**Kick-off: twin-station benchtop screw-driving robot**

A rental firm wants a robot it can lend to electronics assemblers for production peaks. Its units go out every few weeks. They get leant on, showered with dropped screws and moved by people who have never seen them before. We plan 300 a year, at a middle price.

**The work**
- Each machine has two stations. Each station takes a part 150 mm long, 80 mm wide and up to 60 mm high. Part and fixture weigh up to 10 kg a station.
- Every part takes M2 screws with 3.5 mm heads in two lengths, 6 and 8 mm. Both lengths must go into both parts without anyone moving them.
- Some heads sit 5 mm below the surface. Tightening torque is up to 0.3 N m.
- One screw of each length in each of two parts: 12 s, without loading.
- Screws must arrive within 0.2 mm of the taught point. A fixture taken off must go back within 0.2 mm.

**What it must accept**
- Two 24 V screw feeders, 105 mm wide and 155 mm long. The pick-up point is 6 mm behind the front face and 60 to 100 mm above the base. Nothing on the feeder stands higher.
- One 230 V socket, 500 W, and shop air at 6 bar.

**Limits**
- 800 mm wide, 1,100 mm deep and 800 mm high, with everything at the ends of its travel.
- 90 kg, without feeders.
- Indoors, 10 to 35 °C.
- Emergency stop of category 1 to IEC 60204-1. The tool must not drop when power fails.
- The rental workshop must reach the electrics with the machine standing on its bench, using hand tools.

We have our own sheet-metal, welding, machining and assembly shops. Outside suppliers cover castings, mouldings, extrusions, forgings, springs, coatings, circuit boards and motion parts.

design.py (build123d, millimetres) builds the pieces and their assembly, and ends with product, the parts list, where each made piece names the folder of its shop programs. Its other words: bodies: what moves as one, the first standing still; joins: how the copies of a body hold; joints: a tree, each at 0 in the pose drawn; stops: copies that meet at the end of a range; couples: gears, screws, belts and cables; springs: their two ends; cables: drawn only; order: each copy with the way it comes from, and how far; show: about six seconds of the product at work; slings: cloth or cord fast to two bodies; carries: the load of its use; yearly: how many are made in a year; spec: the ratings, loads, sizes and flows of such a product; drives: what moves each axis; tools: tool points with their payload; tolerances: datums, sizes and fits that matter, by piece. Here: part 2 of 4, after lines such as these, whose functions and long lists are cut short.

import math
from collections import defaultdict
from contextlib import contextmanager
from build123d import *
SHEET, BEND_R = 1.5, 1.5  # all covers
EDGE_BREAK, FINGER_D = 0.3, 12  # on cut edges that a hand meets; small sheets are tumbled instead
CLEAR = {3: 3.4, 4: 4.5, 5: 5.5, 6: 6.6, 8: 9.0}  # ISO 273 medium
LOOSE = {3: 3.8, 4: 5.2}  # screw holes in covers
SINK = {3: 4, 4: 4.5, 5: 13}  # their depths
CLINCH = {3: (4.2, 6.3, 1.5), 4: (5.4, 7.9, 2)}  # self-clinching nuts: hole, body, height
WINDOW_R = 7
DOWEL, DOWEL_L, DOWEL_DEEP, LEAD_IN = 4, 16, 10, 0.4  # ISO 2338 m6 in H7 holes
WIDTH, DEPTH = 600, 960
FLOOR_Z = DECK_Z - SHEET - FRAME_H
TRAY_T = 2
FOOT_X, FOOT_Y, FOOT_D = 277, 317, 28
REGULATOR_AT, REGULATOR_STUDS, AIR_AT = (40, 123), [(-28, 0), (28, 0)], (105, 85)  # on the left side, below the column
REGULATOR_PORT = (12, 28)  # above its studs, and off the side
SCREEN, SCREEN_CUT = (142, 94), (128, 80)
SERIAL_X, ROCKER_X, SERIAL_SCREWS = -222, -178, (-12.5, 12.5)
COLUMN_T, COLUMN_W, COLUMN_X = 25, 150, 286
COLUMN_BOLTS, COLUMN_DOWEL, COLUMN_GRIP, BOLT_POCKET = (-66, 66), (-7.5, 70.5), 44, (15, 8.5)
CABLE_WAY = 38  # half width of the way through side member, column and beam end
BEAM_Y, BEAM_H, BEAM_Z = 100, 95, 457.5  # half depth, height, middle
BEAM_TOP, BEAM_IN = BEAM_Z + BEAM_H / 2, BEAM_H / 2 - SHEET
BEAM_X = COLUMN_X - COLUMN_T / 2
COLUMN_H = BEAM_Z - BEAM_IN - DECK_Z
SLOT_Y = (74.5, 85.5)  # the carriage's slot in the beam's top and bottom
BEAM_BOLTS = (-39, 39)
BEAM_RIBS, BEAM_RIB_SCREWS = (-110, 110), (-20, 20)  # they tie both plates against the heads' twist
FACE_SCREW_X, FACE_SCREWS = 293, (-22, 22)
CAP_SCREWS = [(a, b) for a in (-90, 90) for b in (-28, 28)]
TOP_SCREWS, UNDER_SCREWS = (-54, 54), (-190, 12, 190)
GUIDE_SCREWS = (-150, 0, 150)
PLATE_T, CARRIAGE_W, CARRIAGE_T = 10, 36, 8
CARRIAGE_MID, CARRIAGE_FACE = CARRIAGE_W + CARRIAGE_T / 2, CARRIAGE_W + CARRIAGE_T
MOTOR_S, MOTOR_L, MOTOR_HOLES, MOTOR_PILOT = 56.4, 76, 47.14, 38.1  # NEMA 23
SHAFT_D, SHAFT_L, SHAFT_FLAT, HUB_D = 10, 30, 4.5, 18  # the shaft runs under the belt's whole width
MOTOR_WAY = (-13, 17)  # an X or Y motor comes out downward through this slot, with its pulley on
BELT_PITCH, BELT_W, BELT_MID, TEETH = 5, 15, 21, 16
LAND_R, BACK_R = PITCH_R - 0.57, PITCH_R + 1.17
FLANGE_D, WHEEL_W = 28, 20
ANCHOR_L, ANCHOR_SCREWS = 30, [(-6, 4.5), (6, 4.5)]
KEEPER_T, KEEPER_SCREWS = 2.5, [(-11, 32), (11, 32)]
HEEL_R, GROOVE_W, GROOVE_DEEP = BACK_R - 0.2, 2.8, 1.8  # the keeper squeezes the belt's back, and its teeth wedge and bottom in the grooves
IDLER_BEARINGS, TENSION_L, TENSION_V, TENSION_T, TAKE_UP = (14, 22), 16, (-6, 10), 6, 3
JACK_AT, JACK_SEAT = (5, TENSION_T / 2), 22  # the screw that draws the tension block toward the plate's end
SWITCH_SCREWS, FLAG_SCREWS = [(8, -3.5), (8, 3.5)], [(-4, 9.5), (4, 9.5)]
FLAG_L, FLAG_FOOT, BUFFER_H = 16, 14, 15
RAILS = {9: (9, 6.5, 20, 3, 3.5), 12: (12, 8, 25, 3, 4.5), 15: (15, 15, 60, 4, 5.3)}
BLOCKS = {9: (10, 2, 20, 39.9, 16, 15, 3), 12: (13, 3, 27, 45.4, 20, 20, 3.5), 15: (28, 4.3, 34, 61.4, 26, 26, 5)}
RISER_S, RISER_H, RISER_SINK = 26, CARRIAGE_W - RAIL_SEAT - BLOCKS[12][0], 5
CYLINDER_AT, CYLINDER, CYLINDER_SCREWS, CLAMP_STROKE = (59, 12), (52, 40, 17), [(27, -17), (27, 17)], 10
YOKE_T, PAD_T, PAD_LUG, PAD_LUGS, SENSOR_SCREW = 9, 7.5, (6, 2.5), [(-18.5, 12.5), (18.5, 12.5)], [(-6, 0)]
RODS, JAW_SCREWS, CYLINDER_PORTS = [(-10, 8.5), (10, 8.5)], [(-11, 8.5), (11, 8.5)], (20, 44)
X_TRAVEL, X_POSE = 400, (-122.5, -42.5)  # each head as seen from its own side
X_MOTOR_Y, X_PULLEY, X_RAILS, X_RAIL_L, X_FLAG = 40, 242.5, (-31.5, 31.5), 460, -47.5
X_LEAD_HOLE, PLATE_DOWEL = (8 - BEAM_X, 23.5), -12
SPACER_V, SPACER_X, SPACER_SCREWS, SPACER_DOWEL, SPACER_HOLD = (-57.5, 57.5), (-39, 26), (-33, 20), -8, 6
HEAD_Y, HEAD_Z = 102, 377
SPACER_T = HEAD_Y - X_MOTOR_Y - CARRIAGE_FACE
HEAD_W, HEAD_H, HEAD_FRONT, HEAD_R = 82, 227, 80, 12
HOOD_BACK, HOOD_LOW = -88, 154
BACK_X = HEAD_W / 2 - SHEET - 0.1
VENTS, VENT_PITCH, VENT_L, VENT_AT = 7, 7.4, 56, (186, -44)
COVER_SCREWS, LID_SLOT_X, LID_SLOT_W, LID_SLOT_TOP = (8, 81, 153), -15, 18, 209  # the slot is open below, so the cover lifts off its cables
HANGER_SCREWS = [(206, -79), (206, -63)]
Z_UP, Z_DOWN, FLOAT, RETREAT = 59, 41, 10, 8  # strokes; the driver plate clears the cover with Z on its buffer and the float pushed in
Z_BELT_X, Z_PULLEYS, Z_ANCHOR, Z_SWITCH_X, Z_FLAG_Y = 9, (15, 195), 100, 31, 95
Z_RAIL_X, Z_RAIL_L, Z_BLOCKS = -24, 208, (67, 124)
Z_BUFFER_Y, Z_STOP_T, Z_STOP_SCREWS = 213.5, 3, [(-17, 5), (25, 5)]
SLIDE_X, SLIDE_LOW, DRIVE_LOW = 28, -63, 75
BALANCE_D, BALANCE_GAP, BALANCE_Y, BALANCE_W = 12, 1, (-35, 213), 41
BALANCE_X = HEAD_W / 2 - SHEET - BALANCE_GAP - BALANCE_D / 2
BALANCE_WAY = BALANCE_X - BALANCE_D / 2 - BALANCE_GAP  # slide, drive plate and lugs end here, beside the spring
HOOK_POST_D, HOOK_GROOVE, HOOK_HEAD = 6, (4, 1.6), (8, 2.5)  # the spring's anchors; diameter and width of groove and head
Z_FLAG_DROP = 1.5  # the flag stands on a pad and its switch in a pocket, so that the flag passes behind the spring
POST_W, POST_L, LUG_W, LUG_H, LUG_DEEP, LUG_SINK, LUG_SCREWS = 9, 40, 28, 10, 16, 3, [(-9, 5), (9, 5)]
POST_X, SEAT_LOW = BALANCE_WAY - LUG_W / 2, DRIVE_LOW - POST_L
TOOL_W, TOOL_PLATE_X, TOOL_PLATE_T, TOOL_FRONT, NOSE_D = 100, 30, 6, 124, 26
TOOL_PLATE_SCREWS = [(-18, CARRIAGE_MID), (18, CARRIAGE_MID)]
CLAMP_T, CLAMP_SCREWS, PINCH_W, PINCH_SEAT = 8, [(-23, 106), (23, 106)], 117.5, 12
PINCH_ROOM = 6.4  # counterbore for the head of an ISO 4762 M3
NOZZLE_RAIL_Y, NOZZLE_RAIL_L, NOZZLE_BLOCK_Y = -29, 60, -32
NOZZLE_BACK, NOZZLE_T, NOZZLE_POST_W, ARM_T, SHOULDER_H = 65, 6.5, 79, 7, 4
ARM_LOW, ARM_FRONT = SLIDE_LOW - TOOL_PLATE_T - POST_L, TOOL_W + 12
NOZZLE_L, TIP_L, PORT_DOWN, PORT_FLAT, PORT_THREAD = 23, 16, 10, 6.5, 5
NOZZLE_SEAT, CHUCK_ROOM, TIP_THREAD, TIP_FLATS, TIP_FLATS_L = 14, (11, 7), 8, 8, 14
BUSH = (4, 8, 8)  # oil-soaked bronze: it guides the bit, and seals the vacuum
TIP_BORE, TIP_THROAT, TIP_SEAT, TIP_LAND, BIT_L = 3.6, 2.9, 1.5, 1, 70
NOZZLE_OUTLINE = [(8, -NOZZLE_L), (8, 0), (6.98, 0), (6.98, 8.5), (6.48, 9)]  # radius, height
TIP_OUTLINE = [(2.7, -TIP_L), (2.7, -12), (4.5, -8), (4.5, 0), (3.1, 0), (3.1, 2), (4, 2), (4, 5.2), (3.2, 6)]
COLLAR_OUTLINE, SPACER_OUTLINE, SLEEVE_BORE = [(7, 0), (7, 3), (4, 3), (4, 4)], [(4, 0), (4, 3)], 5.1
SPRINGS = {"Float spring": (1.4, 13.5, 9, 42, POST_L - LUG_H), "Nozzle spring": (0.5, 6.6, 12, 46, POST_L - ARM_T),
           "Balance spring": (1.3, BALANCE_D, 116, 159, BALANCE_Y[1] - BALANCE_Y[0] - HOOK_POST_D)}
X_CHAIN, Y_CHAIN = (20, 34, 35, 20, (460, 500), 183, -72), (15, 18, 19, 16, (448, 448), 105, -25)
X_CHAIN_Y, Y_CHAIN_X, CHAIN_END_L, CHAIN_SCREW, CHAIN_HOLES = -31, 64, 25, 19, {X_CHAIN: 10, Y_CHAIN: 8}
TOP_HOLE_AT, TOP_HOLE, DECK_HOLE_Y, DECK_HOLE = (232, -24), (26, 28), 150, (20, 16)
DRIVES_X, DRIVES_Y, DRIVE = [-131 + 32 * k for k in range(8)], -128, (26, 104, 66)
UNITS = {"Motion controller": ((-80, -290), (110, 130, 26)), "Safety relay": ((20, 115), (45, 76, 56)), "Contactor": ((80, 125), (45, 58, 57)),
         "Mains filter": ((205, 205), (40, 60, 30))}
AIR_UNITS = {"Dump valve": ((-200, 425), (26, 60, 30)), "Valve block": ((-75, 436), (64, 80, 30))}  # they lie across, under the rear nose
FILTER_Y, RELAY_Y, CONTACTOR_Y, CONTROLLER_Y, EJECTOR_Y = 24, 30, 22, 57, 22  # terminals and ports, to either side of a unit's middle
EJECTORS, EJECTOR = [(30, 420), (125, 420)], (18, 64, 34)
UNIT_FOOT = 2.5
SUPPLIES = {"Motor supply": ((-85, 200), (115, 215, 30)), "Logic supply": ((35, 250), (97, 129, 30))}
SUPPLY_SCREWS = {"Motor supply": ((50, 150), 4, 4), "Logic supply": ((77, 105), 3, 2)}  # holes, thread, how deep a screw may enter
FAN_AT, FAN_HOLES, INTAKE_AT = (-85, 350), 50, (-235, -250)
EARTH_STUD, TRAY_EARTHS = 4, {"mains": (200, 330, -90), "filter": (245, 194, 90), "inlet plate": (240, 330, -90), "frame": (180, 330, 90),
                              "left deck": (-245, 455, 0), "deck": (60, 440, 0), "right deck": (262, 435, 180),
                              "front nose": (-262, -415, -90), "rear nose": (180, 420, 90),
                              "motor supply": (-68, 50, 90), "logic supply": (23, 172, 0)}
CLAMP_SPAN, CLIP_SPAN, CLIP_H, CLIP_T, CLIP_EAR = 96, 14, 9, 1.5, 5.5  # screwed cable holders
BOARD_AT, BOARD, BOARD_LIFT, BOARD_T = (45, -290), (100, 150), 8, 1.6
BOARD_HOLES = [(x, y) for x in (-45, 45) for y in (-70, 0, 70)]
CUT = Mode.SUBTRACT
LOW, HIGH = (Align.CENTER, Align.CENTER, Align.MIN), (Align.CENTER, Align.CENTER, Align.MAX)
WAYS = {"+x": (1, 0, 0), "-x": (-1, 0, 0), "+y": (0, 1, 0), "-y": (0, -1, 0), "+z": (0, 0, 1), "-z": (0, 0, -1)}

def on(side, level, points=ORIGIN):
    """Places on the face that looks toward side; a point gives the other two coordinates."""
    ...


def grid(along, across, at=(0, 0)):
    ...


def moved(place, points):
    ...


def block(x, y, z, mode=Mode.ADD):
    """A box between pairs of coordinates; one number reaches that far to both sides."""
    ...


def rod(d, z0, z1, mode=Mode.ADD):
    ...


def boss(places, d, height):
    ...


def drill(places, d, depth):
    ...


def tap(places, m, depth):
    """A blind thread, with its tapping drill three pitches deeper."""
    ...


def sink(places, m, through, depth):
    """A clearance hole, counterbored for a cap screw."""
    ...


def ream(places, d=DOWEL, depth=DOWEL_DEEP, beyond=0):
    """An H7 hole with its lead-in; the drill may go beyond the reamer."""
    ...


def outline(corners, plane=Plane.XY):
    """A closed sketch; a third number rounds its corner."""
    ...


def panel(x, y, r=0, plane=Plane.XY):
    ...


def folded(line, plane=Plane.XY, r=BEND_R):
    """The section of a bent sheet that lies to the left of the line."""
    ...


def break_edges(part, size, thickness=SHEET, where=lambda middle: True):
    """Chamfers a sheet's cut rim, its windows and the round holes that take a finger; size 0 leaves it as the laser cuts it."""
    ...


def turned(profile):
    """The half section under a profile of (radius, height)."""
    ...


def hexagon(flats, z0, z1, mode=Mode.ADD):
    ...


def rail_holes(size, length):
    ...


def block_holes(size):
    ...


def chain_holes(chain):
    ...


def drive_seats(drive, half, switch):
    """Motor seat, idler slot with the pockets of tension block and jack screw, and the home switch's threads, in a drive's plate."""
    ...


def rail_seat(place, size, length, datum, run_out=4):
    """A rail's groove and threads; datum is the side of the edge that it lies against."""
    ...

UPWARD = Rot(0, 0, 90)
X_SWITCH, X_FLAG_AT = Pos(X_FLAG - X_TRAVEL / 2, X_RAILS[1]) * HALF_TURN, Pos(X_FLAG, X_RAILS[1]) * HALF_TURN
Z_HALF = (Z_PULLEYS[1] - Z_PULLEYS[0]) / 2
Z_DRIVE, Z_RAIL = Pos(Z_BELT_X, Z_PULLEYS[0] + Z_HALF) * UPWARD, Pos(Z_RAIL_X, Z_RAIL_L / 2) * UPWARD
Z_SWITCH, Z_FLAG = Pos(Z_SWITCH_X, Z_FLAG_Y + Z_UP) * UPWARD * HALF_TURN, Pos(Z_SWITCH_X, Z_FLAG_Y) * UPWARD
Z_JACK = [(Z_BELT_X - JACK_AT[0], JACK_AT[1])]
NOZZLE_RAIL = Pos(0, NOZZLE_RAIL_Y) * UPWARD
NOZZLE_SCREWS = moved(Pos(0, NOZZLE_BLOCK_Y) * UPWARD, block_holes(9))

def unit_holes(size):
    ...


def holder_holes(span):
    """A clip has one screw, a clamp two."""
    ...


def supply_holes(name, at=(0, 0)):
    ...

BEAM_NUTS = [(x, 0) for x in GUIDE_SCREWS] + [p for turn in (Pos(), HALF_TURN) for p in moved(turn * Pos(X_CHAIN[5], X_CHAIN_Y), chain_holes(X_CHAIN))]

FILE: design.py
def make_clamp_pad():
    with BuildPart() as part:
        extrude(panel(22, (1, 16), 2, Plane.YZ.offset(-YOKE_T)), -PAD_T)
        sink(on("-x", -YOKE_T - PAD_T, JAW_SCREWS), 3, PAD_T, SINK[3])
        boss(on("-x", -YOKE_T - PAD_T, PAD_LUGS), *PAD_LUG)
    return part.part


# ---------------------------------------------------------------- bridge
def column_section():
    """An extruded section with a cable way and two screw ports."""
    with BuildSketch() as section:
        RectangleRounded(COLUMN_T, COLUMN_W, 1.5)
        RectangleRounded(COLUMN_T - 10, 2 * CABLE_WAY, 2, mode=CUT)
        with GridLocations(0, 100, 1, 2):
            RectangleRounded(COLUMN_T - 10, 14, 2, mode=CUT)
        with Locations(*[(0, y) for y in COLUMN_BOLTS]):
            Circle(3.4, mode=CUT)
    return section.sketch


def make_column():
    with BuildPart() as part:
        extrude(column_section(), COLUMN_H)
        for side, z in (("-z", 0), ("+z", COLUMN_H)):
            drill(on(side, z, [(0, y) for y in COLUMN_BOLTS]), 8, 20)
            ream(on(side, z, [COLUMN_DOWEL]))
    return part.part


def make_beam_end():
    half, mid = BEAM_Y - SHEET, COLUMN_T / 2
    with BuildPart() as part:
        extrude(panel(half, BEAM_IN, 3, Plane.YZ), COLUMN_T)
        block((0, 18), CABLE_WAY, BEAM_H, CUT)
        sink(on("+z", BEAM_IN, [(mid, y) for y in COLUMN_BOLTS]), 8, 2 * BEAM_IN, 2 * BEAM_IN - COLUMN_GRIP)
        tap(on("+z", BEAM_IN, [(mid, y) for y in TOP_SCREWS]), 3, 6)
        tap(on("+x", COLUMN_T, CAP_SCREWS), 3, 6)
        drill(on("+x", COLUMN_T, [(X_MOTOR_Y + JACK_AT[1], JACK_AT[0])]), CLEAR[6], COLUMN_T)  # to the jack screw
        ream(on("-z", -BEAM_IN, moved(Pos(mid, 0), [COLUMN_DOWEL])))
        ream(on("-x", 0, [(s * (X_MOTOR_Y + PLATE_T / 2), PLATE_DOWEL) for s in (-1, 1)]), beyond=0.6)
        for side, s in (("+y", 1), ("-y", -1)):
            sink(on("+x", COLUMN_T, [(s * (X_MOTOR_Y + PLATE_T / 2), z) for z in BEAM_BOLTS]), 5, COLUMN_T, SINK[5])
            tap(on("-x", 0, [(s * (X_MOTOR_Y + CARRIAGE_MID), 0)]), 4, 10)
            tap(on(side, s * half, [(FACE_SCREW_X - BEAM_X, z) for z in FACE_SCREWS]), 3, 6)
    return part.part


def make_beam_plate():
    with BuildPart() as part:
        block(BEAM_X, BEAM_IN, (0, PLATE_T))
        drive_seats(Pos(), X_PULLEY, X_SWITCH)
        block(tuple(X_PULLEY + u for u in MOTOR_WAY), (-BEAM_IN, 0), (0, PLATE_T), CUT)
        drill(on("+z", PLATE_T, grid(MOTOR_HOLES, MOTOR_HOLES, (-X_PULLEY, 0))), CLEAR[4], PLATE_T)  # a key's way to the other motor's screws
        sink(on("+z", PLATE_T, [(u, v) for u in BEAM_RIBS for v in BEAM_RIB_SCREWS]), 4, PLATE_T, SINK[4])
        for v in X_RAILS:
            rail_seat(Pos(0, v), 12, X_RAIL_L, -1 if v > 0 else 1)
        for side, s in (("+x", 1), ("-x", -1)):
            tap(on(side, s * BEAM_X, [(v, PLATE_T / 2) for v in BEAM_BOLTS]), 5, 10)
            ream(on(side, s * BEAM_X, [(PLATE_DOWEL, PLATE_T / 2)]))
        tap(on("-y", -BEAM_IN, [(u, PLATE_T / 2) for u in UNDER_SCREWS]), 3, 6)
        drill(on("+z", PLATE_T, [X_LEAD_HOLE]), 8.5, PLATE_T)  # the home switch's lead
    return part.part


def make_beam_rib():
    with BuildPart() as part:
        block(PLATE_T / 2, X_MOTOR_Y, BEAM_IN - 6)
        for side, s in (("+y", 1), ("-y", -1)):
            tap(on(side, s * X_MOTOR_Y, [(0, v) for v in BEAM_RIB_SCREWS]), 4, 9)
    return part.part


def make_beam_face(edge_break=EDGE_BREAK):
    lip = BEAM_Y - SLOT_Y[1]
    with BuildPart() as part:
        extrude(folded([(lip, BEAM_H / 2), (0, BEAM_H / 2), (0, -BEAM_H / 2), (lip, -BEAM_H / 2)], Plane.YZ), BEAM_X + COLUMN_T, both=True)
        drill(on("-y", 0, [(s * FACE_SCREW_X, z) for s in (-1, 1) for z in FACE_SCREWS]), LOOSE[3], SHEET)
        break_edges(part, edge_break)
    return part.part


def make_beam_top(edge_break=EDGE_BREAK):
    with BuildPart() as part:
        with BuildSketch():
            Rectangle(2 * (BEAM_X + COLUMN_T), 2 * SLOT_Y[0])
            with PolarLocations(0, 2), Locations(TOP_HOLE_AT):
                RectangleRounded(*TOP_HOLE, 4, mode=CUT)
        extrude(amount=-SHEET)
        drill(on("+z", 0, [(s * COLUMN_X, y) for s in (-1, 1) for y in TOP_SCREWS]), LOOSE[3], SHEET)
        drill(on("+z", 0, BEAM_NUTS), CLINCH[3][0], SHEET)
        break_edges(part, edge_break)
    return part.part


BEAM_UNDER_SCREWS = [(s * u, -s * (X_MOTOR_Y + PLATE_T / 2)) for s in (-1, 1) for u in UNDER_SCREWS]


def make_beam_bottom(edge_break=EDGE_BREAK):
    with BuildPart() as part:
        extrude(panel(BEAM_X - 1, SLOT_Y[0], 2), SHEET)
        drill(on("+z", SHEET, BEAM_UNDER_SCREWS), LOOSE[3], SHEET)
        break_edges(part, edge_break)
    return part.part


def make_beam_cap():
    with BuildPart() as part:
        extrude(panel(BEAM_Y, BEAM_H / 2, SHEET + BEND_R), SHEET)
        drill(on("+z", SHEET, CAP_SCREWS), LOOSE[3], SHEET)
    return part.part


def make_chain_guide(edge_break=EDGE_BREAK):
    with BuildPart() as part:
        extrude(folded([(-6, 0), (11, 0), (11, 11)], Plane.YZ), 292, both=True)
        fillet(part.edges().filter_by(Axis.Y).group_by(Axis.Z)[-1], 7)
        drill(on("+z", SHEET, [(x, 0) for x in GUIDE_SCREWS]), LOOSE[3], SHEET)
        break_edges(part, edge_break)
    return part.part


def make_x_carriage():
    wing, top = BEAM_X - BUFFER_H - X_TRAVEL / 2 - 3, SPACER_V[1] + 7
    left, right = SPACER_X
    with BuildPart() as part:
        corners = [(wing, 36, 2), (right, 36, WINDOW_R), (right, top, 2), (left, top, 2), (left, 36, WINDOW_R), (-wing, 36, 2)]
        extrude(outline(corners + [(x, -y, r) for x, y, r in corners[::-1]]), CARRIAGE_T)
        for v in X_RAILS:
            sink(on("+z", CARRIAGE_T, moved(Pos(0, v), block_holes(12))), 3, CARRIAGE_T, RISER_SINK)
        drill(on("+z", CARRIAGE_T, ANCHOR_SCREWS), CLEAR[4], CARRIAGE_T)
        drill(on("+z", CARRIAGE_T, [(u, v) for u in SPACER_SCREWS for v in SPACER_V]), CLEAR[5], CARRIAGE_T)
        drill(on("+z", CARRIAGE_T, [(SPACER_HOLD, v) for v in SPACER_V]), 4, CARRIAGE_T)
        ream(on("+z", CARRIAGE_T, [(SPACER_DOWEL, v) for v in SPACER_V]), depth=CARRIAGE_T)
        drill(on("+z", CARRIAGE_T, moved(X_FLAG_AT, FLAG_SCREWS)), 3, CARRIAGE_T)
    return part.part


def make_head_spacer():
    with BuildPart() as part:
        extrude(panel(SPACER_X, 7, 2), SPACER_T)
        drill(on("+z", SPACER_T, [(u, 0) for u in SPACER_SCREWS]), CLEAR[5], SPACER_T)
        sink(on("+z", SPACER_T, [(SPACER_HOLD, 0)]), 4, SPACER_T, SINK[4])
        ream(on("+z", SPACER_T, [(SPACER_DOWEL, 0)]), depth=SPACER_T)
    return part.part


# ---------------------------------------------------------------- drive parts
def make_block_riser():
    with BuildPart() as part:
        extrude(panel(RISER_S / 2, RISER_S / 2, 2), RISER_H)
        drill(on("+z", RISER_H, block_holes(12)), CLEAR[3], RISER_H)
    return part.part


def make_belt_anchor():
    heel = BELT_MID + BELT_W / 2 + 0.3
    with BuildPart() as part:
        extrude(outline([(-1, 12), (LAND_R, 12), (LAND_R, heel), (HEEL_R, heel), (HEEL_R, CARRIAGE_W), (-1, CARRIAGE_W)], Plane.YZ), ANCHOR_L / 2,
                both=True)
        with BuildSketch(Plane.XZ.offset(GROOVE_DEEP - LAND_R)):  # grooves for HTD 5M teeth
            with Locations((0, heel - 10)), GridLocations(BELT_PITCH, 0, ANCHOR_L // BELT_PITCH, 1):
                SlotCenterToCenter(19, GROOVE_W, rotation=90)
        extrude(amount=-5, mode=CUT)
        tap(on("+y", HEEL_R, KEEPER_SCREWS), 3, 7)
        tap(on("+z", CARRIAGE_W, ANCHOR_SCREWS), 4, 10)
    return part.part


def make_belt_keeper():
    with BuildPart() as part:
        extrude(panel(ANCHOR_L / 2, (12, CARRIAGE_W - 0.2), 1, Plane.XZ), -KEEPER_T)
        drill(on("+y", KEEPER_T, KEEPER_SCREWS), CLEAR[3], KEEPER_T)
    return part.part


def make_tension_block():
    with BuildPart() as part:
        extrude(panel(TENSION_L / 2, TENSION_V, 3), TENSION_T)
        drill(on("+z", TENSION_T), 4, TENSION_T)
        tap(on("-x", -TENSION_L / 2, [JACK_AT]), 3, 9)
    return part.part


def make_sleeve(profile):
    with BuildPart() as part:
        revolve(turned(profile))
        Hole(SLEEVE_BORE / 2)
    return part.part


def make_idler_collar():
    return make_sleeve(COLLAR_OUTLINE)


def make_idler_spacer():
    return make_sleeve(SPACER_OUTLINE)


def make_home_flag():
    with BuildPart() as part:
        extrude(folded([(FLAG_FOOT, 0), (-SHEET / 2, 0), (-SHEET / 2, -12)], Plane.YZ), FLAG_L / 2, both=True)
        drill(on("+z", 0, FLAG_SCREWS), CLEAR[3], SHEET)
    return part.part


# ---------------------------------------------------------------- heads
def make_z_back_plate():
    with BuildPart() as part:
        block(BACK_X, (0, HEAD_H - 2), (0, PLATE_T))
        drive_seats(Z_DRIVE, Z_HALF, Z_SWITCH)
        extrude(panel((-9.5, 14.5), (-7, 12), 2.5, Plane(Z_SWITCH).offset(PLATE_T)), -Z_FLAG_DROP, mode=CUT)
        rail_seat(Z_RAIL, 12, Z_RAIL_L, 1, run_out=25)
        ream(on("-z", 0, [(SPACER_DOWEL, BEAM_Z - HEAD_Z + v) for v in SPACER_V]), depth=PLATE_T)
        drill(on("+z", PLATE_T, [(x, BEAM_Z - HEAD_Z + v) for x in SPACER_SCREWS for v in SPACER_V]), 5, PLATE_T)
        drill(on("+z", PLATE_T, [(Z_RAIL_X, Z_BUFFER_Y)]), 4, PLATE_T)
        drill(on("+z", PLATE_T, [(BALANCE_X, BALANCE_Y[1])]), 3, PLATE_T)
        drill(on("+z", PLATE_T, moved(Z_SWITCH, [(-5, 0)])), 4.5, PLATE_T)  # the home switch's lead
        for side, s in (("+x", 1), ("-x", -1)):
            tap(on(side, s * BACK_X, [(y, PLATE_T / 2) for y in COVER_SCREWS]), 3, 6)
        tap(on("-y", 0, Z_STOP_SCREWS), 3, 7)
    return part.part


def make_z_stop():
    """It keeps the blocks on their rail, and fingers from the idler."""
    with BuildPart() as part:
        extrude(panel(32, (-2, CARRIAGE_W - 3), 2, Plane.XZ), Z_STOP_T)
        drill(on("+y", 0, Z_STOP_SCREWS + Z_JACK), CLEAR[3], Z_STOP_T)
    return part.part


def make_z_drive_plate():
    left, low, top = Z_RAIL_X - 15, Z_BLOCKS[1] - 16, Z_BLOCKS[1] + 16
    with BuildPart() as part:
        extrude(outline([(-6, DRIVE_LOW, 2), (BALANCE_WAY, DRIVE_LOW, 2), (BALANCE_WAY, top, 2), (left, top, 2), (left, low, 2), (-6, low, WINDOW_R)]),
                CARRIAGE_T)
        block((Z_SWITCH_X - FLAG_FOOT, BALANCE_WAY), (Z_FLAG_Y - FLAG_L / 2, Z_FLAG_Y + FLAG_L / 2), (-Z_FLAG_DROP, 0))
        sink(on("+z", CARRIAGE_T, moved(Pos(Z_RAIL_X, Z_BLOCKS[1]), block_holes(12))), 3, CARRIAGE_T, RISER_SINK)
        drill(on("+z", CARRIAGE_T, moved(Pos(Z_BELT_X, Z_ANCHOR) * UPWARD, ANCHOR_SCREWS)), CLEAR[4], CARRIAGE_T)
        drill(on("+z", CARRIAGE_T, moved(Z_FLAG, FLAG_SCREWS) + moved(Pos(POST_X, DRIVE_LOW), LUG_SCREWS)), 3, CARRIAGE_T + Z_FLAG_DROP)
    return part.part


def make_tool_slide():
    left, top, shoulder, relief = Z_RAIL_X - 15, Z_BLOCKS[0] + 16, DRIVE_LOW - FLOAT, BALANCE_Y[0] - HOOK_POST_D
    with BuildPart() as part:
        extrude(outline([(-SLIDE_X, SLIDE_LOW), (SLIDE_X, SLIDE_LOW), (SLIDE_X, relief - 4, 2), (BALANCE_WAY, relief, WINDOW_R),
                         (BALANCE_WAY, shoulder, 2), (-9, shoulder, 3.5), (-9, top, 2), (left, top, 2), (left, 40, WINDOW_R),
                         (-SLIDE_X, 25, WINDOW_R)]), CARRIAGE_T)
        sink(on("+z", CARRIAGE_T, moved(Pos(Z_RAIL_X, Z_BLOCKS[0]), block_holes(12))), 3, CARRIAGE_T, RISER_SINK)
        drill(on("+z", CARRIAGE_T, moved(NOZZLE_RAIL, rail_holes(9, NOZZLE_RAIL_L)) + moved(Pos(POST_X, SEAT_LOW), LUG_SCREWS)), 3, CARRIAGE_T)
        tap(on("-y", SLIDE_LOW, [(x, CARRIAGE_T / 2) for x, _ in TOOL_PLATE_SCREWS]), 4, 8)
        tap(on("+x", BALANCE_WAY, [(BALANCE_Y[0], BALANCE_W - CARRIAGE_W)]), 3, 7)
    return part.part


def make_lug(bore):
    with BuildPart() as part:
        block(LUG_W / 2, (0, LUG_H), (0, LUG_DEEP))
        sink(on("+z", LUG_DEEP, LUG_SCREWS), 3, LUG_DEEP, LUG_SINK)
        drill(on("+y", LUG_H, [(0, POST_W)]), bore, LUG_H)
    return part.part


def make_post_guide():
    return make_lug(5.5)


def make_post_seat():
    return make_lug(4)


def make_driver_plate():
    with BuildPart() as part:
        extrude(panel(TOOL_PLATE_X, (CARRIAGE_W - 1, TOOL_FRONT), 3, Plane.XZ), TOOL_PLATE_T)
        extrude(panel(14, (NOZZLE_BACK - 2, NOZZLE_BACK + NOZZLE_T + 2), 3.5, Plane.XZ), TOOL_PLATE_T, mode=CUT)
        drill(on("+y", 0, [(0, TOOL_W)]), NOSE_D + 0.1, TOOL_PLATE_T)  # pilots the screwdriver's nose
        drill(on("+y", 0, TOOL_PLATE_SCREWS), CLEAR[4], TOOL_PLATE_T)  # tightened with the bit in its bush
        drill(on("+y", 0, [*CLAMP_SCREWS, (0, NOZZLE_POST_W)]), 4, TOOL_PLATE_T)
    return part.part


def make_driver_clamp():
    pinch = [(CLAMP_T / 2, PINCH_W)]
    with BuildPart() as part:
        extrude(panel(TOOL_PLATE_X, (HEAD_FRONT + 3, TOOL_FRONT), 3, Plane.XZ), -CLAMP_T)
        drill(on("+y", CLAMP_T, [(0, TOOL_W)]), NOSE_D, CLAMP_T)
        drill(on("+y", CLAMP_T, CLAMP_SCREWS), CLEAR[4], CLAMP_T)
        drill(on("+x", TOOL_PLATE_X, pinch), PINCH_ROOM, TOOL_PLATE_X - PINCH_SEAT)
        drill(on("+x", TOOL_PLATE_X, pinch), CLEAR[3], TOOL_PLATE_X)
        drill(on("-x", -TOOL_PLATE_X, pinch), CLEAR[4], TOOL_PLATE_X - PINCH_SEAT)
        drill(on("-x", -TOOL_PLATE_X, pinch), 3, TOOL_PLATE_X)
        block(1.5, (0, CLAMP_T), (TOOL_W, TOOL_FRONT), CUT)
    return part.part


def make_nozzle_spacer():
    high = NOZZLE_BACK - CARRIAGE_FACE - BLOCKS[9][0]
    with BuildPart() as part:
        extrude(panel(12, 11, 2), -high)
        drill(on("+z", 0, block_holes(9)), CLEAR[3], high)
    return part.part


def make_nozzle_bracket():
    front, top, shoulder = NOZZLE_BACK + NOZZLE_T, NOZZLE_BLOCK_Y + 15, SLIDE_LOW - TOOL_PLATE_T - RETREAT
    with BuildPart() as part:
        extrude(outline([(top, NOZZLE_BACK), (top, front), (ARM_LOW + ARM_T, front, 3.5), (ARM_LOW + ARM_T, ARM_FRONT), (ARM_LOW, ARM_FRONT),
                         (ARM_LOW, NOZZLE_BACK - SHOULDER_H, 2), (shoulder, NOZZLE_BACK - SHOULDER_H), (shoulder, NOZZLE_BACK)], Plane.YZ), 11,
                both=True)
        drill(on("+z", front, NOZZLE_SCREWS), CLEAR[3], NOZZLE_T)
        drill(on("-y", ARM_LOW, [(0, TOOL_W)]), NOZZLE_SEAT, ARM_T)
        drill(on("-y", ARM_LOW, [(0, NOZZLE_POST_W)]), 5.5, ARM_T)
        drill(on("+z", ARM_FRONT, [(0, ARM_LOW + ARM_T / 2)]), 3, 7)
    return part.part


def make_nozzle_body():
    with BuildPart() as part:
        revolve(turned(NOZZLE_OUTLINE))
        Hole(6.8 / 2)
        drill(on("+z", NOZZLE_OUTLINE[-1][1]), *CHUCK_ROOM)
        ream(on("+z", NOZZLE_OUTLINE[-1][1] - CHUCK_ROOM[1]), *BUSH[1:], beyond=0.6)
        drill(on("-z", -NOZZLE_L), TIP_THREAD, TIP_THREAD)
        block((-10, -PORT_FLAT), 10, (-PORT_DOWN - 6.5, -PORT_DOWN + 6.5), CUT)
        drill(on("-x", -PORT_FLAT, [(0, -PORT_DOWN)]), PORT_THREAD, PORT_FLAT)  # M5 vacuum port
    return part.part


def make_nozzle_tip():
    with BuildPart() as part:
        revolve(turned(TIP_OUTLINE))
        Hole(TIP_THROAT / 2)
        drill(on("-z", -TIP_L), TIP_BORE, TIP_SEAT)
        rod(TIP_BORE, TIP_SEAT + TIP_LAND - TIP_L, TIP_OUTLINE[-1][1], CUT)
        for s in (-1, 1):  # spanner flats
            block((s * TIP_FLATS / 2, s * TIP_FLATS), TIP_FLATS, (-TIP_L, TIP_FLATS_L - TIP_L), CUT)
    return part.part


def make_spring(name):
    wire, outer, _, _, fitted = SPRINGS[name]
    with BuildPart() as part:
        rod(outer, 0, fitted)
        rod(outer - 2 * wire, 0, fitted, CUT)
    return part.part


def make_float_spring():
    return make_spring("Float spring")


def make_nozzle_spring():
    return make_spring("Nozzle spring")


def make_balance_spring():
    return make_spring("Balance spring")


def make_head_cover(edge_break=EDGE_BREAK):
    half, back, top = HEAD_W / 2, HOOD_BACK + SHEET, HEAD_H - SHEET
    with BuildPart() as part:
        extrude(folded([(half, back), (half, HEAD_FRONT), (-half, HEAD_FRONT), (-half, back)], Plane.XZ, HEAD_R), -top)
        side = [(0, 0), (0, 41), (10, 41), (10, 100), (top, 100), (top, back, 2), (HOOD_LOW, back), (HOOD_LOW, 0)]
        extrude(outline(side, Plane.YZ), HEAD_W, both=True, mode=Mode.INTERSECT)
        with BuildSketch(Plane.YZ):
            with Locations(VENT_AT), GridLocations(VENT_PITCH, 0, VENTS, 1):
                SlotOverall(VENT_L, 2.6, rotation=90)
        extrude(amount=HEAD_W, mode=CUT)
        with BuildSketch(Plane.YZ):  # the chain's hanger takes the place of the upper vents
            with Locations((VENT_AT[0] - VENT_PITCH, VENT_AT[1])), GridLocations(VENT_PITCH, 0, VENTS - 2, 1):
                SlotOverall(VENT_L, 2.6, rotation=90)
        extrude(amount=-HEAD_W, mode=CUT)
        drill(on("+x", half, [(y, PLATE_T / 2) for y in COVER_SCREWS]), LOOSE[3], HEAD_W)
        drill(on("-x", -half, HANGER_SCREWS), CLINCH[3][0], SHEET)
        break_edges(part, edge_break, where=lambda p: p.Y < top - 2 and p.Z > back + 2)  # top and back are welded to the lid
    return part.part


def lid_slot(grown, level):
    with BuildSketch(Plane((LID_SLOT_X, HOOD_LOW, level))) as slot:
        SlotOverall(2 * (LID_SLOT_TOP - HOOD_LOW + grown), LID_SLOT_W + 2 * grown, rotation=90)
    return slot.sketch


def make_head_lid():
    half, r = HEAD_W / 2, HEAD_R + SHEET
    with BuildPart() as part:
        extrude(folded([(HOOD_LOW, HOOD_BACK), (HEAD_H, HOOD_BACK), (HEAD_H, HEAD_FRONT)], Plane.YZ), half, both=True)
        fillet(part.edges().filter_by(Axis.Y).group_by(Axis.Z)[-1], r)
        extrude(lid_slot(0, HOOD_BACK), SHEET, mode=CUT)
    return part.part


HANGER_Y = BEAM_TOP + X_CHAIN[0] + 2 * X_CHAIN[2] - HEAD_Z
HANGER_W = -X_CHAIN_Y - HEAD_Y


def make_chain_hanger():
    with BuildPart() as part:
        line = [(-HEAD_W / 2, HANGER_SCREWS[0][0] - 5), (-HEAD_W / 2, HANGER_Y + SHEET), (X_CHAIN[6] + 4, HANGER_Y + SHEET)]
        extrude(folded(line, Plane.XY.offset(HANGER_W)), X_CHAIN[1] / 2, both=True)
        drill(on("+x", -HEAD_W / 2, HANGER_SCREWS), CLEAR[3], SHEET)
        drill(on("-y", HANGER_Y, moved(Pos(X_CHAIN[6], HANGER_W), chain_holes(X_CHAIN))), CLINCH[3][0], SHEET)
    return part.part


# ---------------------------------------------------------------- bought parts
def make_cap_screw(m, length):  # ISO 4762
    head, key = {3: (5.5, 2.5), 4: (7, 3), 5: (8.5, 4), 6: (10, 5), 8: (13, 6)}[m]
    with BuildPart() as part:
        rod(m, -length, 0)
        rod(head, 0, m)
        hexagon(key, 0.45 * m, m, CUT)
    return part.part


def make_button_screw(m, length):  # ISO 7380
    with BuildPart() as part:
        revolve(turned([(m / 2, -length), (m / 2, 0), (0.95 * m, 0), (0.95 * m, 0.1 * m), (0.75 * m, 0.36 * m), (0.42 * m, 0.55 * m)]))
        hexagon(m / 2 + 0.5, 0.2 * m, m, CUT)
    return part.part


def make_set_screw(m, length):  # ISO 4026
    with BuildPart() as part:
        rod(m, -length, 0)
        chamfer(part.edges().sort_by(Axis.Z)[0], 0.12 * m)
        hexagon(m / 2, -2, 0, CUT)
    return part.part


def make_shoulder_screw(length):
    with BuildPart() as part:
        revolve(turned([(2, -length - 6), (2, -length), (2.49, -length), (2.49, 0), (4.25, 0), (4.25, 4)]))
        hexagon(2.5, 1.5, 4, CUT)
    return part.part

def make_dowel(length, d=DOWEL):  # ISO 2338
    with BuildPart() as part:
        rod(d, 0, length)
        chamfer(part.edges().filter_by(GeomType.CIRCLE), 0.4)
    return part.part


def make_bit_bush():
    bore, outside, length = BUSH
    with BuildPart() as part:
        rod(outside, 0, length)
        Hole(bore / 2)
        chamfer(part.edges().filter_by(GeomType.CIRCLE), 0.2)
    return part.part


def make_nut(bore, flats, height):
    with BuildPart() as part:
        hexagon(flats, 0, height)
        Hole(bore / 2)
    return part.part


def make_ring(bore, outside, height):
    with BuildPart() as part:
        rod(outside, 0, height)
        Hole(bore / 2)
    return part.part


def make_stud_part(profile):
    with BuildPart() as part:
        revolve(turned(profile))
    return part.part


def make_foot():
    seat = FLOOR_Z - TRAY_T
    with BuildPart() as part:
        revolve(turned([(FOOT_D / 2, 0, 1.5), (FOOT_D / 2, 8, 2), (8, 13), (8, seat), (4, seat), (4, seat + 18)]))
        hexagon(17, seat - 7, seat)
    return part.part


def make_buffer(d, height, m=4):
    return make_stud_part([(m / 2, -2 * m), (m / 2, 0), (d / 2, 0), (0.42 * d, height)])


def make_spring_anchor(reach):
    r, root, low, high = HOOK_POST_D / 2, HOOK_GROOVE[0] / 2, reach - HOOK_GROOVE[1] / 2, reach + HOOK_GROOVE[1] / 2
    head, top = HOOK_HEAD[0] / 2, high + HOOK_HEAD[1]
    with BuildPart() as part:
        revolve(turned([(1.5, -6), (1.5, 0), (r, 0), (r, low), (root, low), (root, high), (head, high), (head, top)]))
        hexagon(2.5, top - 2, top, CUT)
    return part.part


def make_grommet(hole, wall=2.5):
    x, y = hole[0] / 2, hole[1] / 2
    with BuildPart() as part:
        extrude(panel(x, y, 4), -SHEET)
        for z in (0, -SHEET - 1):
            extrude(panel(x + 1.5, y + 1.5, 5.5, Plane.XY.offset(z)), 1)
        extrude(panel(x - wall, y - wall, 4 - wall), 5, both=True, mode=CUT)
    return part.part


def make_head_grommet():
    with BuildPart() as part:
        extrude(lid_slot(0, HOOD_BACK), SHEET)
        for level in (HOOD_BACK - 1, HOOD_BACK + SHEET):
            extrude(lid_slot(1.5, level), 1)
        extrude(lid_slot(-0.8, HOOD_BACK), 5, both=True, mode=CUT)
        block(HEAD_W, (0, HOOD_LOW), HEAD_H, CUT)
    return part.part


def make_clinch_nut(m):
    shank, body, high = CLINCH[m]
    with BuildPart() as part:
        rod(shank, -0.9, 0)
        rod(body, 0, high)
        Hole(m / 2)
    return part.part


def make_cable_holder(span):
    with BuildPart() as part:
        extrude(panel(span / 2 + CLIP_T, (0, CLIP_H + CLIP_T), 1, Plane.YZ), 5, both=True)
        for _, y in holder_holes(span):
            block(5, (0, y + math.copysign(4, y)), (0, CLIP_T))
        block(5, span / 2, (CLIP_T, CLIP_H), CUT)
        drill(on("+z", CLIP_T, holder_holes(span)), CLEAR[3], CLIP_T)
    return part.part


def rail_section(size, play=0.0):
    w, h = RAILS[size][0] / 2 + play, RAILS[size][1]
    side = [(w, -play), (w, 0.45 * h), (w - 1, 0.58 * h), (w - 1, 0.68 * h), (w, 0.8 * h), (w, h + play)]
    return outline(side + [(-y, z) for y, z in side[::-1]], Plane.YZ)


def make_rail(size, length):
    _, high, _, screw, deep = RAILS[size]
    with BuildPart() as part:
        extrude(rail_section(size), length / 2, both=True)
        drill(on("+z", high, rail_holes(size, length)), screw + 0.5, high)
        drill(on("+z", high, rail_holes(size, length)), 1.5 * screw + 1.5, deep)
    return part.part


def make_rail_block(size):
    top, gap, wide, long, _, _, deep = BLOCKS[size]
    with BuildPart() as part:
        block(0.34 * long, wide / 2, (gap, top))
        block(long / 2, wide / 2 - 0.4, (gap, top - 0.5))  # end caps and wipers
        extrude(rail_section(size, 0.03), long, both=True, mode=CUT)
        drill(on("+z", top, block_holes(size)), RAILS[size][3], deep)
    return part.part


def make_motor():
    with BuildPart() as part:
        Box(MOTOR_S, MOTOR_S, MOTOR_L, align=HIGH)
        chamfer(part.edges().filter_by(Axis.Z), 2)
        with Locations((0, 0, -5)), GridLocations(MOTOR_S, MOTOR_S, 2, 2):
            Box(19, 19, MOTOR_L, align=HIGH, mode=CUT)
        for z in (-10, -46, -56):  # joints of end caps, stator and encoder cover
            with BuildSketch(Plane.XY.offset(z)):
                Rectangle(MOTOR_S + 2, MOTOR_S + 2)
                Rectangle(MOTOR_S - 1, MOTOR_S - 1, mode=CUT)
            extrude(amount=0.6, mode=CUT)
        rod(MOTOR_PILOT, 0, 1.6)
        rod(SHAFT_D + 0.06, -50, 2, CUT)
        drill(on("+z", 0, grid(MOTOR_HOLES, MOTOR_HOLES)), 5.1, 5)
    return part.part


def make_motor_shaft():
    with BuildPart() as part:
        rod(SHAFT_D, -49.9, SHAFT_L)
        chamfer(part.edges().sort_by(Axis.Z)[-1], 0.5)
        block((SHAFT_FLAT, SHAFT_D), SHAFT_D, (4, SHAFT_L), CUT)
    return part.part


def toothed_wheel():
    low = BELT_MID - WHEEL_W / 2
    with BuildSketch(Plane.XY.offset(low)) as teeth:
        Circle(LAND_R)
        with PolarLocations(LAND_R, TEETH, start_angle=180 / TEETH):
            Polygon((0.3, 1.8), (-2.16, 0.9), (-2.16, -0.9), (0.3, -1.8), align=None, mode=CUT)
    extrude(teeth.sketch, WHEEL_W)
    rod(FLANGE_D, low, low + 1.5)
    rod(FLANGE_D, low + WHEEL_W - 1.5, low + WHEEL_W)


HUB_SCREW = [(0, 7)]
HUB_SCREWS = on("+x", HUB_D / 2, HUB_SCREW) + on("+y", HUB_D / 2, HUB_SCREW)


def make_pulley():
    with BuildPart() as part:
        toothed_wheel()
        rod(HUB_D, 3, 11)
        rod(SHAFT_D, 0, 40, CUT)
        drill(HUB_SCREWS, 4, HUB_D / 2)
    return part.part


def make_idler():
    with BuildPart() as part:
        toothed_wheel()
        rod(13.5, 0, 40, CUT)
        rod(15.99, 0, IDLER_BEARINGS[0] + 5, CUT)  # N7 seats, with a shoulder between them
        rod(15.99, IDLER_BEARINGS[1], 40, CUT)
    return part.part


def make_belt(half):
    with BuildPart() as part:
        with BuildSketch(Plane.XY.offset(BELT_MID - BELT_W / 2)):
            SlotCenterToCenter(2 * half, 2 * BACK_R)
            run = [(-half + (k + 0.5) * BELT_PITCH + u, depth - LAND_R) for k in range(round(2 * half / BELT_PITCH))
                   for u, depth in ((-1.55, 0), (-0.8, 1.9), (0.8, 1.9), (1.55, 0))]
            run = [(-half, -LAND_R), *run, (half, -LAND_R)]
            Polygon(*run, *[(-u, -v) for u, v in run], align=None, mode=CUT)
            with GridLocations(2 * half, 0, 2, 1):
                Circle(LAND_R, mode=CUT)
            for end, start in ((half, -90), (-half, 90)):
                with Locations((end, 0)), PolarLocations(LAND_R, TEETH // 2, start + 180 / TEETH, 180):
                    Polygon((0.3, 1.6), (-1.9, 0.75), (-1.9, -0.75), (0.3, -1.6), align=None)
        extrude(amount=BELT_W)
    return part.part


def make_home_switch():
    with BuildPart() as part:
        block((-7, 12), 6.8, (0, 3))
        block(3.5, 6.8, (0, 21.5))
        block(4, 2.5, (12, 22), CUT)
        drill(on("+z", 3, SWITCH_SCREWS), CLEAR[3], 3)
    return part.part


def chain_loop(chain, k, carriage):
    """Where the middle of the chain's bend lies."""
    return (chain[5] + carriage + chain[6] - chain[4][k - 1]) / 2


def make_drag_chain(chain, k, carriage):
    """It lies on z = 0 along x, from its fixed end round the bend to its moving end."""
    high, wide, r, pitch, _, fixed, moving = chain
    loop, links = chain_loop(chain, k, carriage), []
    for end, z, turn in ((fixed, high / 2, 0), (carriage + moving, high / 2 + 2 * r, 180)):
        count = round((end - loop) / pitch)
        links += [(Pos(loop + (k + 0.5) * (end - loop) / count, z) * Rot(0, 0, turn), (end - loop) / count) for k in range(count)]
    count = math.ceil(math.pi * r / pitch)
    links += [(Pos(loop, high / 2 + r) * Rot(0, 0, -180 * (k + 0.5) / count) * Pos(0, -r), math.pi * r / count) for k in range(count)]
    with BuildSketch() as web:
        with Locations((loop, high / 2 + r)):
            Circle(r + high / 2 - 2)
            Circle(r - high / 2 + 2, mode=CUT)
            Rectangle(4 * r, 4 * r, align=(Align.MIN, Align.CENTER), mode=CUT)
        for end, z in ((fixed, high / 2), (carriage + moving, high / 2 + 2 * r)):
            with Locations((loop, z)):
                Rectangle(end - loop, high - 4, align=(Align.MIN, Align.CENTER))
    cheeks = [outline([(0.4 - p / 2, -high / 2), (p / 2 - 0.4, -high / 2), (p / 2 - 0.4, 0), (0.26 * p, high / 2), (-0.26 * p, high / 2),
                       (0.4 - p / 2, 0)], Plane(at)) for at, p in links]
    bars = [panel(f * p, (s * high / 2, s * (high / 2 - 1.3)), 0, Plane(at)) for at, p in links for s, f in ((-1, 0.44), (1, 0.25))]
    with BuildPart() as part:
        for s in (-1, 1):
            extrude([Plane.XZ.offset(s * (wide / 2 - 1.5)) * c.face() for c in cheeks], s * 1.5)
            extrude(Plane.XZ.offset(s * (wide / 2 - 1.5)) * web.sketch, s * 0.9)
        extrude([Plane.XZ.offset(1.5 - wide / 2) * b.face() for b in bars], wide - 3)
        block(DEPTH, wide, (0, high + 2 * r), Mode.INTERSECT)
        drill(on("+y", wide / 2, [(fixed - 4, high / 2), (carriage + moving - 4, high / 2 + 2 * r)]), 4, wide)
    return part.part


def make_chain_end(chain):
    """Its two pins snap into the chain's last link."""
    high, half = chain[0], chain[1] / 2
    with BuildPart() as part:
        block((0.2, CHAIN_END_L), half, (0, 3))
        for side, s in (("+y", 1), ("-y", -1)):
            extrude(outline([(0.2, 0), (14, 0), (6, high - 2), (0.2, high - 2)], Plane.XZ.offset(s * half)), -s * 1.6)
            block((-8, 4), (s * (half - 1.5), s * (half - 2.5)), (3, high - 3))
            boss(on(side, s * (half - 1.5), [(-4, high / 2)]), 3.9, 0.6)
        drill(on("+z", 3, chain_holes(chain)), CLEAR[3], 3)
    return part.part


def make_screwdriver():
    with BuildPart() as part:
        revolve(turned([(16, 0), (16.5, 85), (18, 100), (18, 160, 3), (9, 164)]))
        extrude(outline([(-15, 86), (-21, 88, 2), (-21, 128), (-24, 134), (-24, 158, 2), (-15, 158)], Plane.XZ), 6, both=True)  # start lever
        block((16, 20), 6, (110, 154), CUT)
    return part.part


def make_driver_nose():
    """The clutch's steel housing, by which the screwdriver is held."""
    with BuildPart() as part:
        revolve(turned([(8, -35), (11, -32), (11, -14), (NOSE_D / 2 - 0.5, -14), (NOSE_D / 2 - 0.02, -13.5), (NOSE_D / 2 - 0.02, 0)]))
        rod(10.1, -35, -5, CUT)
    return part.part


def make_driver_switch():
    with BuildPart() as part:
        extrude(panel(5.8, (110.2, 153.8), 3, Plane.YZ.offset(16)), 3.5)
    return part.part


def make_driver_plug():
    return make_stud_part([(7.5, 164), (7.5, 173), (6, 174)])


BOOT_TOP = (0, -12, 262)


def make_driver_boot():
    with BuildPart() as part:
        for at, r in (((0, 0, 174), 7.5), ((0, -9, 245), 6.5), (BOOT_TOP, 4.5)):
            with BuildSketch(Plane(at)):
                Circle(r)
        loft(ruled=True)
    return part.part


def make_driver_chuck():
    with BuildPart() as part:
        rod(10, -42, -5.1)
        rod(4, -42, -22, CUT)
        block(1.5, (1.2, 2.2), (-27, -22))  # drives the bit's flat
        block(0.6, (1.6, 2.2), (-31.5, -30))  # sprung detent in the bit's groove
    return part.part


def make_bit():
    tip, shank = -22 - BIT_L, 3.97 / 2
    with BuildPart() as part:
        revolve(turned([(0.4, tip), (1, tip + 1.5), (1, -62), (shank, -61), (shank, -32), (1.5, -31.5), (1.5, -30), (shank, -29.5), (shank, -22)]))
        block(2, (1.2, 2.2), (-27, -22), CUT)
    return part.part


def make_ferrite():
    with BuildPart() as part:
        revolve(turned([(4, -17), (7.5, -12, 1), (7.5, 12, 1), (4, 17)]))
        Hole(3)
    return part.part


def make_air_fitting():
    with BuildPart() as part:
        rod(5, -3, 0)
        hexagon(8, 0, 4)
        revolve(turned([(3, 4), (3, 7), (4.9, 8), (4.9, 15), (3.5, 15), (3.5, 17)]))
        Hole(1.25)
        rod(4, 9, 17, CUT)
    return part.part


COUPLING_L = 34


def make_lead_coupling():
    """Plug and socket, screwed together."""
    with BuildPart() as part:
        revolve(turned([(5, 0), (6.5, 2), (6.5, 8), (7.5, 8), (7.5, 15), (9, 15), (9, 23), (7.5, 23), (7.5, 29), (8.5, 29), (8.5, 32), (5, COUPLING_L)]))
        Hole(3)
    return part.part


def make_feeder_socket():
    with BuildPart() as part:
        revolve(turned([(4, -20), (4, -14), (6, -14), (6, 0), (7.5, 0), (7.5, 2)]))
        rod(9, -9, 2, CUT)
        block(0.6, (3.8, 5), (-9, 1))  # key
        drill(on("+z", -9, grid(3, 3)), 0.9, 4)
    return part.part


def make_cylinder_body():
    long, wide, high = CYLINDER
    with BuildPart() as part:
        block((0, long), wide / 2, (0, high))
        block((0, long), 1.5, (high - 2, high), CUT)  # sensor groove
        drill(on("-x", 0, RODS), 6.06, long - 4)
        drill(on("+x", long, RODS), 11, 1.5)
        sink(on("+z", high, CYLINDER_SCREWS), 3, high, SINK[3])
        for side, s in (("+y", 1), ("-y", -1)):
            drill(on(side, s * wide / 2, [(x, high / 2) for x in CYLINDER_PORTS]), 5, 6)
    return part.part


def make_cylinder_rods():
    with BuildPart() as part:
        block((-YOKE_T, 0), 19.5, (1, 16))
        boss(on("+x", 0, RODS), 6, 44)
        drill(on("-x", -YOKE_T, JAW_SCREWS), 3, 7)
    return part.part


def make_part_sensor():
    with BuildPart() as part:
        block(10, 4, (0, 3))
        block((-1, 10), 4, (0, 7))
        drill(on("+z", 3, SENSOR_SCREW), CLEAR[3], 3)
    return part.part


def make_touch_screen():
    with BuildPart() as part:
        extrude(panel(SCREEN[0] / 2, SCREEN[1] / 2, 3), 5)
        chamfer(part.edges().group_by(Axis.Z)[-1], 2)
        extrude(panel(SCREEN_CUT[0] / 2 - 0.2, SCREEN_CUT[1] / 2 - 0.2, 2), -27)
        block(55, 34, (3, 5), CUT)
        drill(on("+z", 5, [(62, y) for y in (-14, -2, 10)]), 2, 0.5)  # status lamps
    return part.part


def make_screen_glass():
    with BuildPart() as part:
        block(55, 34, (3, 4))
    return part.part


def make_screen_clip():
    with BuildPart() as part:
        block((SCREEN_CUT[0] / 2 - 0.2, SCREEN_CUT[0] / 2 + 6), 20, (-14, -SHEET))
    return part.part


def make_button_body():
    with BuildPart() as part:
        revolve(turned([(8.5, -30), (8.5, -16), (9.5, -16), (9.5, 0), (11, 0), (11, 1.2), (10.2, 2)]))
        rod(14.7, -3.1, 2, CUT)
    return part.part


def make_button_cap():
    return make_stud_part([(7.3, -0.5), (7.3, 2.3, 0.4)])


def make_stop_body():
    with BuildPart() as part:
        revolve(turned([(11, -13), (11, 1), (12.5, 1), (12.5, 8, 1)]))
        rod(18.1, -3, 8, CUT)
    return part.part


def make_stop_contacts():
    with BuildPart() as part:
        block(14.5, 14.5, (-19, -9))
        rod(22, -13, -9, CUT)
        for x in (-5, 5):
            block((x - 4.8, x + 4.8), 16, (-42, -19))
    return part.part


def make_stop_head():
    return make_stud_part([(9, 2), (9, 13), (15, 13, 1), (15, 23, 3), (8, 26)])


def make_rocker_housing():
    with BuildPart() as part:
        extrude(panel(10.5, 7.5, 1), 2)
        block(9.5, 6.4, (-12.5, 0))
        for s in (-1, 1):
            extrude(outline([(s * 9.4, -1.55), (s * 10.1, -1.55), (s * 9.4, -8)], Plane.XZ), 3, both=True)  # snap wedges
        with Locations((0, 0, -12.5)), GridLocations(7, 6.6, 2, 2):
            Box(0.8, 4.8, 7.5, align=HIGH)
        block(8.4, 5.6, (-4, 2), CUT)
    return part.part


def make_rocker():
    with BuildPart() as part:
        extrude(outline([(-8, -1), (8, -1), (8, 5.5), (0, 3), (-8, 2.5)], Plane.XZ), 5.6, both=True)
    return part.part


def make_serial_socket():
    with BuildPart() as part:
        extrude(panel(15.5, 6.2, 1), 1)
        extrude(outline([(-7, -4, 2), (7, -4, 2), (8.4, 4, 2), (-8.4, 4, 2)]), 6)
        extrude(panel(19.3 / 2, 10.7 / 2, 2), -8)
        drill(on("+z", 1, [(x, 0) for x in SERIAL_SCREWS]), 3.2, 1)
        drill(on("+z", 6, [(2.77 * k, 1.4) for k in range(-2, 3)] + [(2.77 * (k + 0.5), -1.4) for k in range(-2, 2)]), 1.1, 4)
    return part.part


def make_mains_inlet():
    with BuildPart() as part:
        extrude(panel(15.5, 18, 2), 3)
        extrude(panel(13.65, 15.9, 2), -24)
        extrude(outline([(-12.3, -3.3), (12.3, -3.3), (12.3, 8.3), (7.3, 13.3), (-7.3, 13.3), (-12.3, 8.3)], Plane.XY.offset(3)), -16.5, mode=CUT)
        block(12, (-14, -6), (2, 3), CUT)  # fuse drawer
        with Locations((-7, 3, -32), (7, 3, -32), (0, 7, -32)):
            Box(2, 4, 33, align=LOW)
        for s in (-1, 1):
            extrude(outline([(s * 13.3, -1.55), (s * 14.4, -1.55), (s * 13.3, -8.5)], Plane.XZ), 4, both=True)  # snaps
    return part.part


def unit_case(size, terminals=()):
    """A case on a foot plate with two screw holes, and plug-in terminals on top."""
    wide, long, high = size
    block(wide / 2, long / 2 + 10, (0, UNIT_FOOT))
    extrude(panel(wide / 2, long / 2, 2), high)
    drill(on("+z", UNIT_FOOT, unit_holes(size)), CLEAR[3], UNIT_FOOT)
    for x, y in terminals:
        block(x, y, (high, high + TERMINAL_H))


TERMINAL_H, DRIVE_PLUGS = 6, (-36, 0, 36)  # signals, supply, motor


def make_stepper_drive():
    with BuildPart() as part:
        unit_case(DRIVE, [(5, (y - 14, y + 14)) for y in DRIVE_PLUGS])
        with Locations((DRIVE[0] / 2, 0, 8)), GridLocations(0, 9, 1, 10):
            Box(10, 5, DRIVE[2], align=LOW, mode=CUT)  # cooling fins
    return part.part


def make_driver_power_unit():
    with BuildPart() as part:
        unit_case(DRIVE, [(5, (y - 10, y + 10)) for y in DRIVE_PLUGS])
    return part.part


def make_motion_controller():
    with BuildPart() as part:
        unit_case(UNITS["Motion controller"][1], [(50, (y - 5, y + 5)) for y in (-CONTROLLER_Y, CONTROLLER_Y)] + [((42, 52), 35)])
    return part.part


def make_safety_relay():
    with BuildPart() as part:
        unit_case(UNITS["Safety relay"][1], [(20, (y - 5, y + 5)) for y in (-RELAY_Y, RELAY_Y)])
    return part.part


def make_contactor():
    with BuildPart() as part:
        unit_case(UNITS["Contactor"][1], [(20, (y - 5, y + 5)) for y in (-CONTACTOR_Y, CONTACTOR_Y)])
    return part.part


def make_mains_filter():
    with BuildPart() as part:
        unit_case(UNITS["Mains filter"][1])
    return part.part


def make_filter_terminal():
    with BuildPart() as part:
        block(16, 4, (0, TERMINAL_H))
    return part.part


def make_air_regulator():
    """About the middle of its ports, with its bracket toward +x."""
    up, off = REGULATOR_PORT
    with BuildPart() as part:
        extrude(panel(20, 20, 4), 15, both=True)
        revolve(turned([(17, 15), (14, 32), (11, 32), (11, 36), (14, 36), (14, 60, 2)]))  # push-to-lock knob
        block((0, off), 15, (-up - 3, 0))
        extrude(panel(36, (-up - 10, 0), 3, Plane.YZ.offset(off)), -SHEET)
        drill(on("+x", off, [(y, -up) for y, _ in REGULATOR_STUDS]), CLEAR[4], SHEET)
        boss(on("-y", -20), 24, 22)  # shut-off slide
        boss(on("-y", -42) + on("+y", 20), 14, 14)
        drill(on("-y", -56), 8, 16)  # push-in inlet for 8 mm tube
        revolve(turned([(5, -84), (5, -74), (16, -70, 6), (17, -15)]))  # bowl, with its drain cock
        boss(on("-x", -20), 12, 4)
        boss(on("-x", -24), 40, 16)  # gauge
        drill(on("-x", -40), 36, 1)
    return part.part


def make_dump_valve():
    with BuildPart() as part:
        unit_case(AIR_UNITS["Dump valve"][1], [(6, (y - 6, y + 6)) for y in (0, EJECTOR_Y)])
    return part.part


VALVES_Y = (-27, -9, 9, 27)


def make_valve_block():
    with BuildPart() as part:
        unit_case(AIR_UNITS["Valve block"][1], [(30, (y - 7.5, y + 7.5)) for y in VALVES_Y])
    return part.part


def make_ejector():
    with BuildPart() as part:
        unit_case(EJECTOR, [(6, (y - 6, y + 6)) for y in (-EJECTOR_Y, 0, EJECTOR_Y)])
    return part.part


def make_supply(name):
    size = SUPPLIES[name][1]
    wide, long, high = size
    with BuildPart() as part:
        Box(*size, align=LOW)
        block(wide, (-long / 2, 17 - long / 2), (8, high), CUT)
        block(36, (2 - long / 2, 15 - long / 2), (8, 20))  # screw terminals
        with Locations((0, 8, high)), GridLocations(10, 0, 8, 1):
            Box(4, long - 50, 2, mode=CUT)
        drill(on("-z", 0, supply_holes(name)), SUPPLY_SCREWS[name][1], 5)
    return part.part


def make_fan_frame():
    with BuildPart() as part:
        extrude(panel(30, 30, 4), 25)
        Hole(28.5)
        rod(31, 0, 3)
        block(29, 1.5, (0, 3))
        block(1.5, 29, (0, 3))
        rod(8, 3, 18)
        drill(on("+z", 25, grid(FAN_HOLES, FAN_HOLES)), 4.3, 25)
    return part.part


def make_fan_rotor():
    with BuildPart() as part:
        rod(31, 4, 23)
        with PolarLocations(21, 7), Locations(Pos(0, 0, 13.5) * Rot(50, 0, 0)):
            Box(13, 15, 1)
        rod(8.1, 4, 18.1, CUT)
    return part.part


TAG_T, TAG_WIRE = 0.8, (17, 0, 2.3)


def make_earth_tag():
    with BuildPart() as part:
        rod(8, 0, TAG_T)
        block((0, 9), 1.6, (0, TAG_T))
        boss(on("-x", TAG_WIRE[0], [TAG_WIRE[1:]]), 4.3, 10)
        Hole(4.3 / 2)
    return part.part


def make_clinch_stud():
    return make_stud_part([(EARTH_STUD / 2, 0), (EARTH_STUD / 2, 7.5), (EARTH_STUD / 2 - 0.5, 8)])


def make_flange_nut():
    with BuildPart() as part:
        rod(10, 0, 0.8)
        hexagon(7, 0, 4.6)
        Hole(EARTH_STUD / 2)
    return part.part


def make_io_board():
    with BuildPart() as part:
        Box(*BOARD, BOARD_T, align=LOW)
        drill(on("+z", BOARD_T, BOARD_HOLES), 3.2, BOARD_T)
    return part.part


# ---------------------------------------------------------------- putting it together
PLACES, BODIES, STEPS = defaultdict(list), defaultdict(list, frame=[]), [[]]
JOINS, JOINTS, ENDS, COUPLES, DRIVES, TOOLS, COILS, SLINGS, CABLES = ([] for _ in range(9))
COVER_SCREW = "Button screw M3x6, thread lock"
EARTHS = defaultdict(list)  # the places of the tags on each earth wire
FRONT, RIGHT, UPRIGHT, OVER = Plane.XZ.location, Plane.YZ.location, Rot(-90, 0, 0), Rot(180, 0, 0)


def numbers(vector):
    return [round(v, 3) for v in vector]


def point(place, *at):
    return numbers((place * Pos(*at)).position)


def heading(place, way="+z"):
    return numbers((place * Pos(*WAYS[way])).position - place.position)


def enter(name, place, body):
    PLACES[name].append(place)
    BODIES[body].append(f"{name}-{len(PLACES[name])}")
    return BODIES[body][-1]


def step(labels, place, way, travel):
    STEPS[-1].append({"put": labels, "from": heading(place, way), "travel": travel} if STEPS[-1] else {"put": labels})


def put(name, place, body="frame", way="+z", travel=60):
    """One copy, or several; way is the side that it comes from, in the piece's own axes."""
    places = place if isinstance(place, list) else [place]
    labels = [enter(name, p, body) for p in places]
    step(labels, places[0], way, travel)
    return labels[0]
